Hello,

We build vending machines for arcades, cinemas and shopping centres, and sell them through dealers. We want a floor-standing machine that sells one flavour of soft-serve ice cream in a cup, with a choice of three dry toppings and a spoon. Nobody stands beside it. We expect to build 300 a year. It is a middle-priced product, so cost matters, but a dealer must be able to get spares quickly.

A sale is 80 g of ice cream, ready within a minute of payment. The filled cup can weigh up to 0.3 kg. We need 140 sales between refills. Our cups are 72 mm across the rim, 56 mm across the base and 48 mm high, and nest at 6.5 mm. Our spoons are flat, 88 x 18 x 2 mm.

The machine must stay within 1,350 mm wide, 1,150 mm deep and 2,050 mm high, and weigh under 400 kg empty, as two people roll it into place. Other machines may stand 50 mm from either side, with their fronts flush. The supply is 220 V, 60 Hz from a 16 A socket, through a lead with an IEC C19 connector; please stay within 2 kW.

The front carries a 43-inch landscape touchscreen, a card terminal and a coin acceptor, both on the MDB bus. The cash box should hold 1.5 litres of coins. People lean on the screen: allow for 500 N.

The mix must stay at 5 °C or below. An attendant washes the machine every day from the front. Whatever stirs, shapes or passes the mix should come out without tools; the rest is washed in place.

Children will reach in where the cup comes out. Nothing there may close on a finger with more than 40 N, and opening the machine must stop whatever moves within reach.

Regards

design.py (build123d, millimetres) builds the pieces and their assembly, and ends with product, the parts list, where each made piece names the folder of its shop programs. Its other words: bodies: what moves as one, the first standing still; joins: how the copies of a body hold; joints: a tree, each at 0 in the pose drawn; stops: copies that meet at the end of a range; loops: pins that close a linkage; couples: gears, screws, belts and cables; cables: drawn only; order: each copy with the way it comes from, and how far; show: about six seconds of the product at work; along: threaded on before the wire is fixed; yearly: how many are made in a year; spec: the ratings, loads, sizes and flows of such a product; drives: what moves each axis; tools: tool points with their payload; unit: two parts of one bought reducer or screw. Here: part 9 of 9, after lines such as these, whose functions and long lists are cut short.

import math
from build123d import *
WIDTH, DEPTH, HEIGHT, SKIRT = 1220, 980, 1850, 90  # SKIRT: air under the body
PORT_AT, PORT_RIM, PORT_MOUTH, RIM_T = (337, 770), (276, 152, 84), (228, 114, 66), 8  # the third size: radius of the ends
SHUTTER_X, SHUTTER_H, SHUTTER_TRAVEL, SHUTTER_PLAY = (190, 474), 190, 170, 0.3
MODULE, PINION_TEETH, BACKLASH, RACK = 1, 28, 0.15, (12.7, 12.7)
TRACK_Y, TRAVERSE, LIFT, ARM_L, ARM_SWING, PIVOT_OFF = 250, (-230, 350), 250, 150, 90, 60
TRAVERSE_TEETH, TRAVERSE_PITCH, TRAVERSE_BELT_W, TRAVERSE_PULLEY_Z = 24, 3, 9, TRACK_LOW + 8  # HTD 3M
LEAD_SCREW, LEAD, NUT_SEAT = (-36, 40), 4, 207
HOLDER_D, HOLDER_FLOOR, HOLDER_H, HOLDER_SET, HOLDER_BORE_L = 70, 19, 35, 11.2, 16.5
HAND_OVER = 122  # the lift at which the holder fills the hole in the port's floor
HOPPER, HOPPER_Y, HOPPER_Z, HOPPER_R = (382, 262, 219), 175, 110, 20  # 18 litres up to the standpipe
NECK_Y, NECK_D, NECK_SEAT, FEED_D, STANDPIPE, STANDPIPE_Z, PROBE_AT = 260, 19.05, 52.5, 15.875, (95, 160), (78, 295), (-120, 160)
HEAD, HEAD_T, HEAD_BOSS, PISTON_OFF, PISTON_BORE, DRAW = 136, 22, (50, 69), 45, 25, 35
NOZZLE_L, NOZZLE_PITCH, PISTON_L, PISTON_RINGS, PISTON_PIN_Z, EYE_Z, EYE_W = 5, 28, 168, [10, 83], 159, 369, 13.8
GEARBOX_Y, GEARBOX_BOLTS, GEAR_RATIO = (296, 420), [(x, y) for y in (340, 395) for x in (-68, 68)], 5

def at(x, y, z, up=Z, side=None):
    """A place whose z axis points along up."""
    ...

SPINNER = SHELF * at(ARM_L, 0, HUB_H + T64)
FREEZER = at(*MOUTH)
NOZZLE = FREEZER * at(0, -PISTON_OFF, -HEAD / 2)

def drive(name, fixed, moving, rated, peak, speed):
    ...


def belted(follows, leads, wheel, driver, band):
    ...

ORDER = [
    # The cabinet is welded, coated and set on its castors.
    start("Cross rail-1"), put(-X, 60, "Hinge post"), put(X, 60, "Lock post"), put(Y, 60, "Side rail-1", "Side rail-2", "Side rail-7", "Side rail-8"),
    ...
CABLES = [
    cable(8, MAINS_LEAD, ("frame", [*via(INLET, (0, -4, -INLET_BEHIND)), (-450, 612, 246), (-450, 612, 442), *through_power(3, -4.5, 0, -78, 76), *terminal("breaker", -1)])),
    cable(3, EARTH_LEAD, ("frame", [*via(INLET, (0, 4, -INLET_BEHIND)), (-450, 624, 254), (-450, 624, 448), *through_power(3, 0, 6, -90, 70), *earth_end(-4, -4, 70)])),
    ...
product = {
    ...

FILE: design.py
    "couples": [
        {"follows": "pinion", "drive": "shutter", "ratio": 360 / (math.pi * MODULE * PINION_TEETH), "between": ["Shutter pinion-1", "Shutter rack-1"]},
        {"follows": "traverse pulley", "drive": "traverse", "ratio": -360 / (TRAVERSE_TEETH * TRAVERSE_PITCH), "between": ["Traverse pulley-1", "Belt clamp-1"], "belt": "Traverse belt-1"},
        belted("idler", "traverse pulley", "Idler-1", "Traverse pulley-1", "Traverse belt-1"),
        {"follows": "lead screw", "drive": "lift", "ratio": -360 / LEAD, "between": ["Lead screw-1", "Lift nut-1"], "unit": True},
        {"follows": "gearbox input", "drive": "beater", "ratio": GEAR_RATIO, "between": ["Gearbox input-1", "Gearbox output-1"], "unit": True},
        belted("beater motor", "gearbox input", "Motor pulley-1", "Gearbox pulley-1", "V-belt-1"),
        belted("agitator motor", "agitator", "Agitator drive pulley-1", "Agitator pulley-1", "Agitator belt-1"),
        belted("separator motor", "cup screw 3", "Separator drive pulley-1", "Separator pulley-1", "Separator belt-1"),
        *[belted(f"cup screw {k}", "cup screw 3", f"Screw pulley-{k}", "Screw pulley-3", "Screw belt-1") for k in (1, 2, 4)],
    ],
    "drives": [
        drive("traverse", "Traverse motor stator-1", "Traverse motor shaft-1", 50, 100, 200),
        drive("lift", "Lift motor stator-1", "Lead screw-1", 50, 100, 80),
        drive("arm", "Arm gearbox-1", "Arm motor shaft-1", 1.8, 3.6, 90),
        drive("spinner", "Spinner motor-1", "Spinner motor shaft-1", 0.5, 1.8, 360),
        drive("shutter", "Shutter gearbox-1", "Shutter motor shaft-1", 30, 30, 80),  # held to this by its current limit; the worm keeps it shut
        drive("spoon crank", "Spoon motor-1", "Spoon motor shaft-1", 0.5, 1.8, 360),
        drive("beater", "Beater motor housing-1", "Beater motor shaft-1", 38, 60, 1020),
        drive("draw", "Actuator case-1", "Actuator rod-1", 300, 400, 25),
        drive("agitator", "Agitator motor-1", "Agitator motor shaft-1", 0.47, 1, 360),
        drive("cup screw 3", "Separator motor-1", "Separator motor shaft-1", 0.66, 1, 210),
        drive("turret", "Turret gearbox-1", "Turret motor shaft-1", 3.5, 7, 60),
        *[drive(f"auger {k}", f"Auger motor-{k}", f"Auger motor shaft-{k}", 0.5, 1.8, 360) for k in (1, 2, 3)],
    ],
    "tools": [{"on": "Cup holder-1", "at": list((SPINNER * at(0, 0, HOLDER_FLOOR)).position), "payload_kg": 0.3}],
    "cables": CABLES,
    "order": ORDER,
    "show": [
        {"move": {"lock": 90}, "seconds": 0.2},
        {"move": {"door": 100}, "seconds": 0.8},
        {"move": {"traverse": -230, "arm": 53, "turret": 45}, "seconds": 0.6},
        {"move": {"lift": LIFT, "cup screw 3": 360}, "seconds": 0.5},
        {"move": {"lift": 200}, "seconds": 0.2},
        {"move": {"traverse": 60, "arm": 90}, "seconds": 0.5},
        {"move": {"lift": LIFT, "beater": 360}, "seconds": 0.2},
        {"move": {"draw": DRAW}, "seconds": 0.2},
        {"move": {"spinner": 540, "beater": 900, "agitator": 360, "fan": 720, "lift": 170}, "seconds": 0.8, "steady": True},
        {"move": {"draw": 0, "lift": 130}, "seconds": 0.3},
        {"move": {"traverse": 220, "arm": 30}, "seconds": 0.4},
        {"move": {"auger 1": 360, "spoon crank": 360}, "seconds": 0.4},
        {"move": {"lift": 0}, "seconds": 0.3},
        {"move": {"traverse": PORT_AT[0], "arm": -ARM_SWING}, "seconds": 0.5},
        {"move": {"door": 0}, "seconds": 0.7},
        {"move": {"lock": 0, "lift": HAND_OVER}, "seconds": 0.3},
        {"move": {"shutter": SHUTTER_TRAVEL}, "seconds": 0.5},
    ],
    "spec": {"size": [WIDTH, None, HEIGHT], "grams": 300000, "volts": 220, "watts": 2000,
             "loads": [{"joint": "beater", "newton_metres": 38}, {"joint": "draw", "newtons": 300}, {"in": "Jacket-1", "bar": 20}],
             "flows": [{"of": "milk", "bar": 0.5, "in": list((FREEZER * at(0, NECK_Y, HOPPER_Z - 10)).position), "out": list((NOZZLE * at(0, 0, 1 - NOZZLE_L)).position), "open": {"draw": DRAW}, "shut": {"draw": 0}, "bore": 8}]},
}
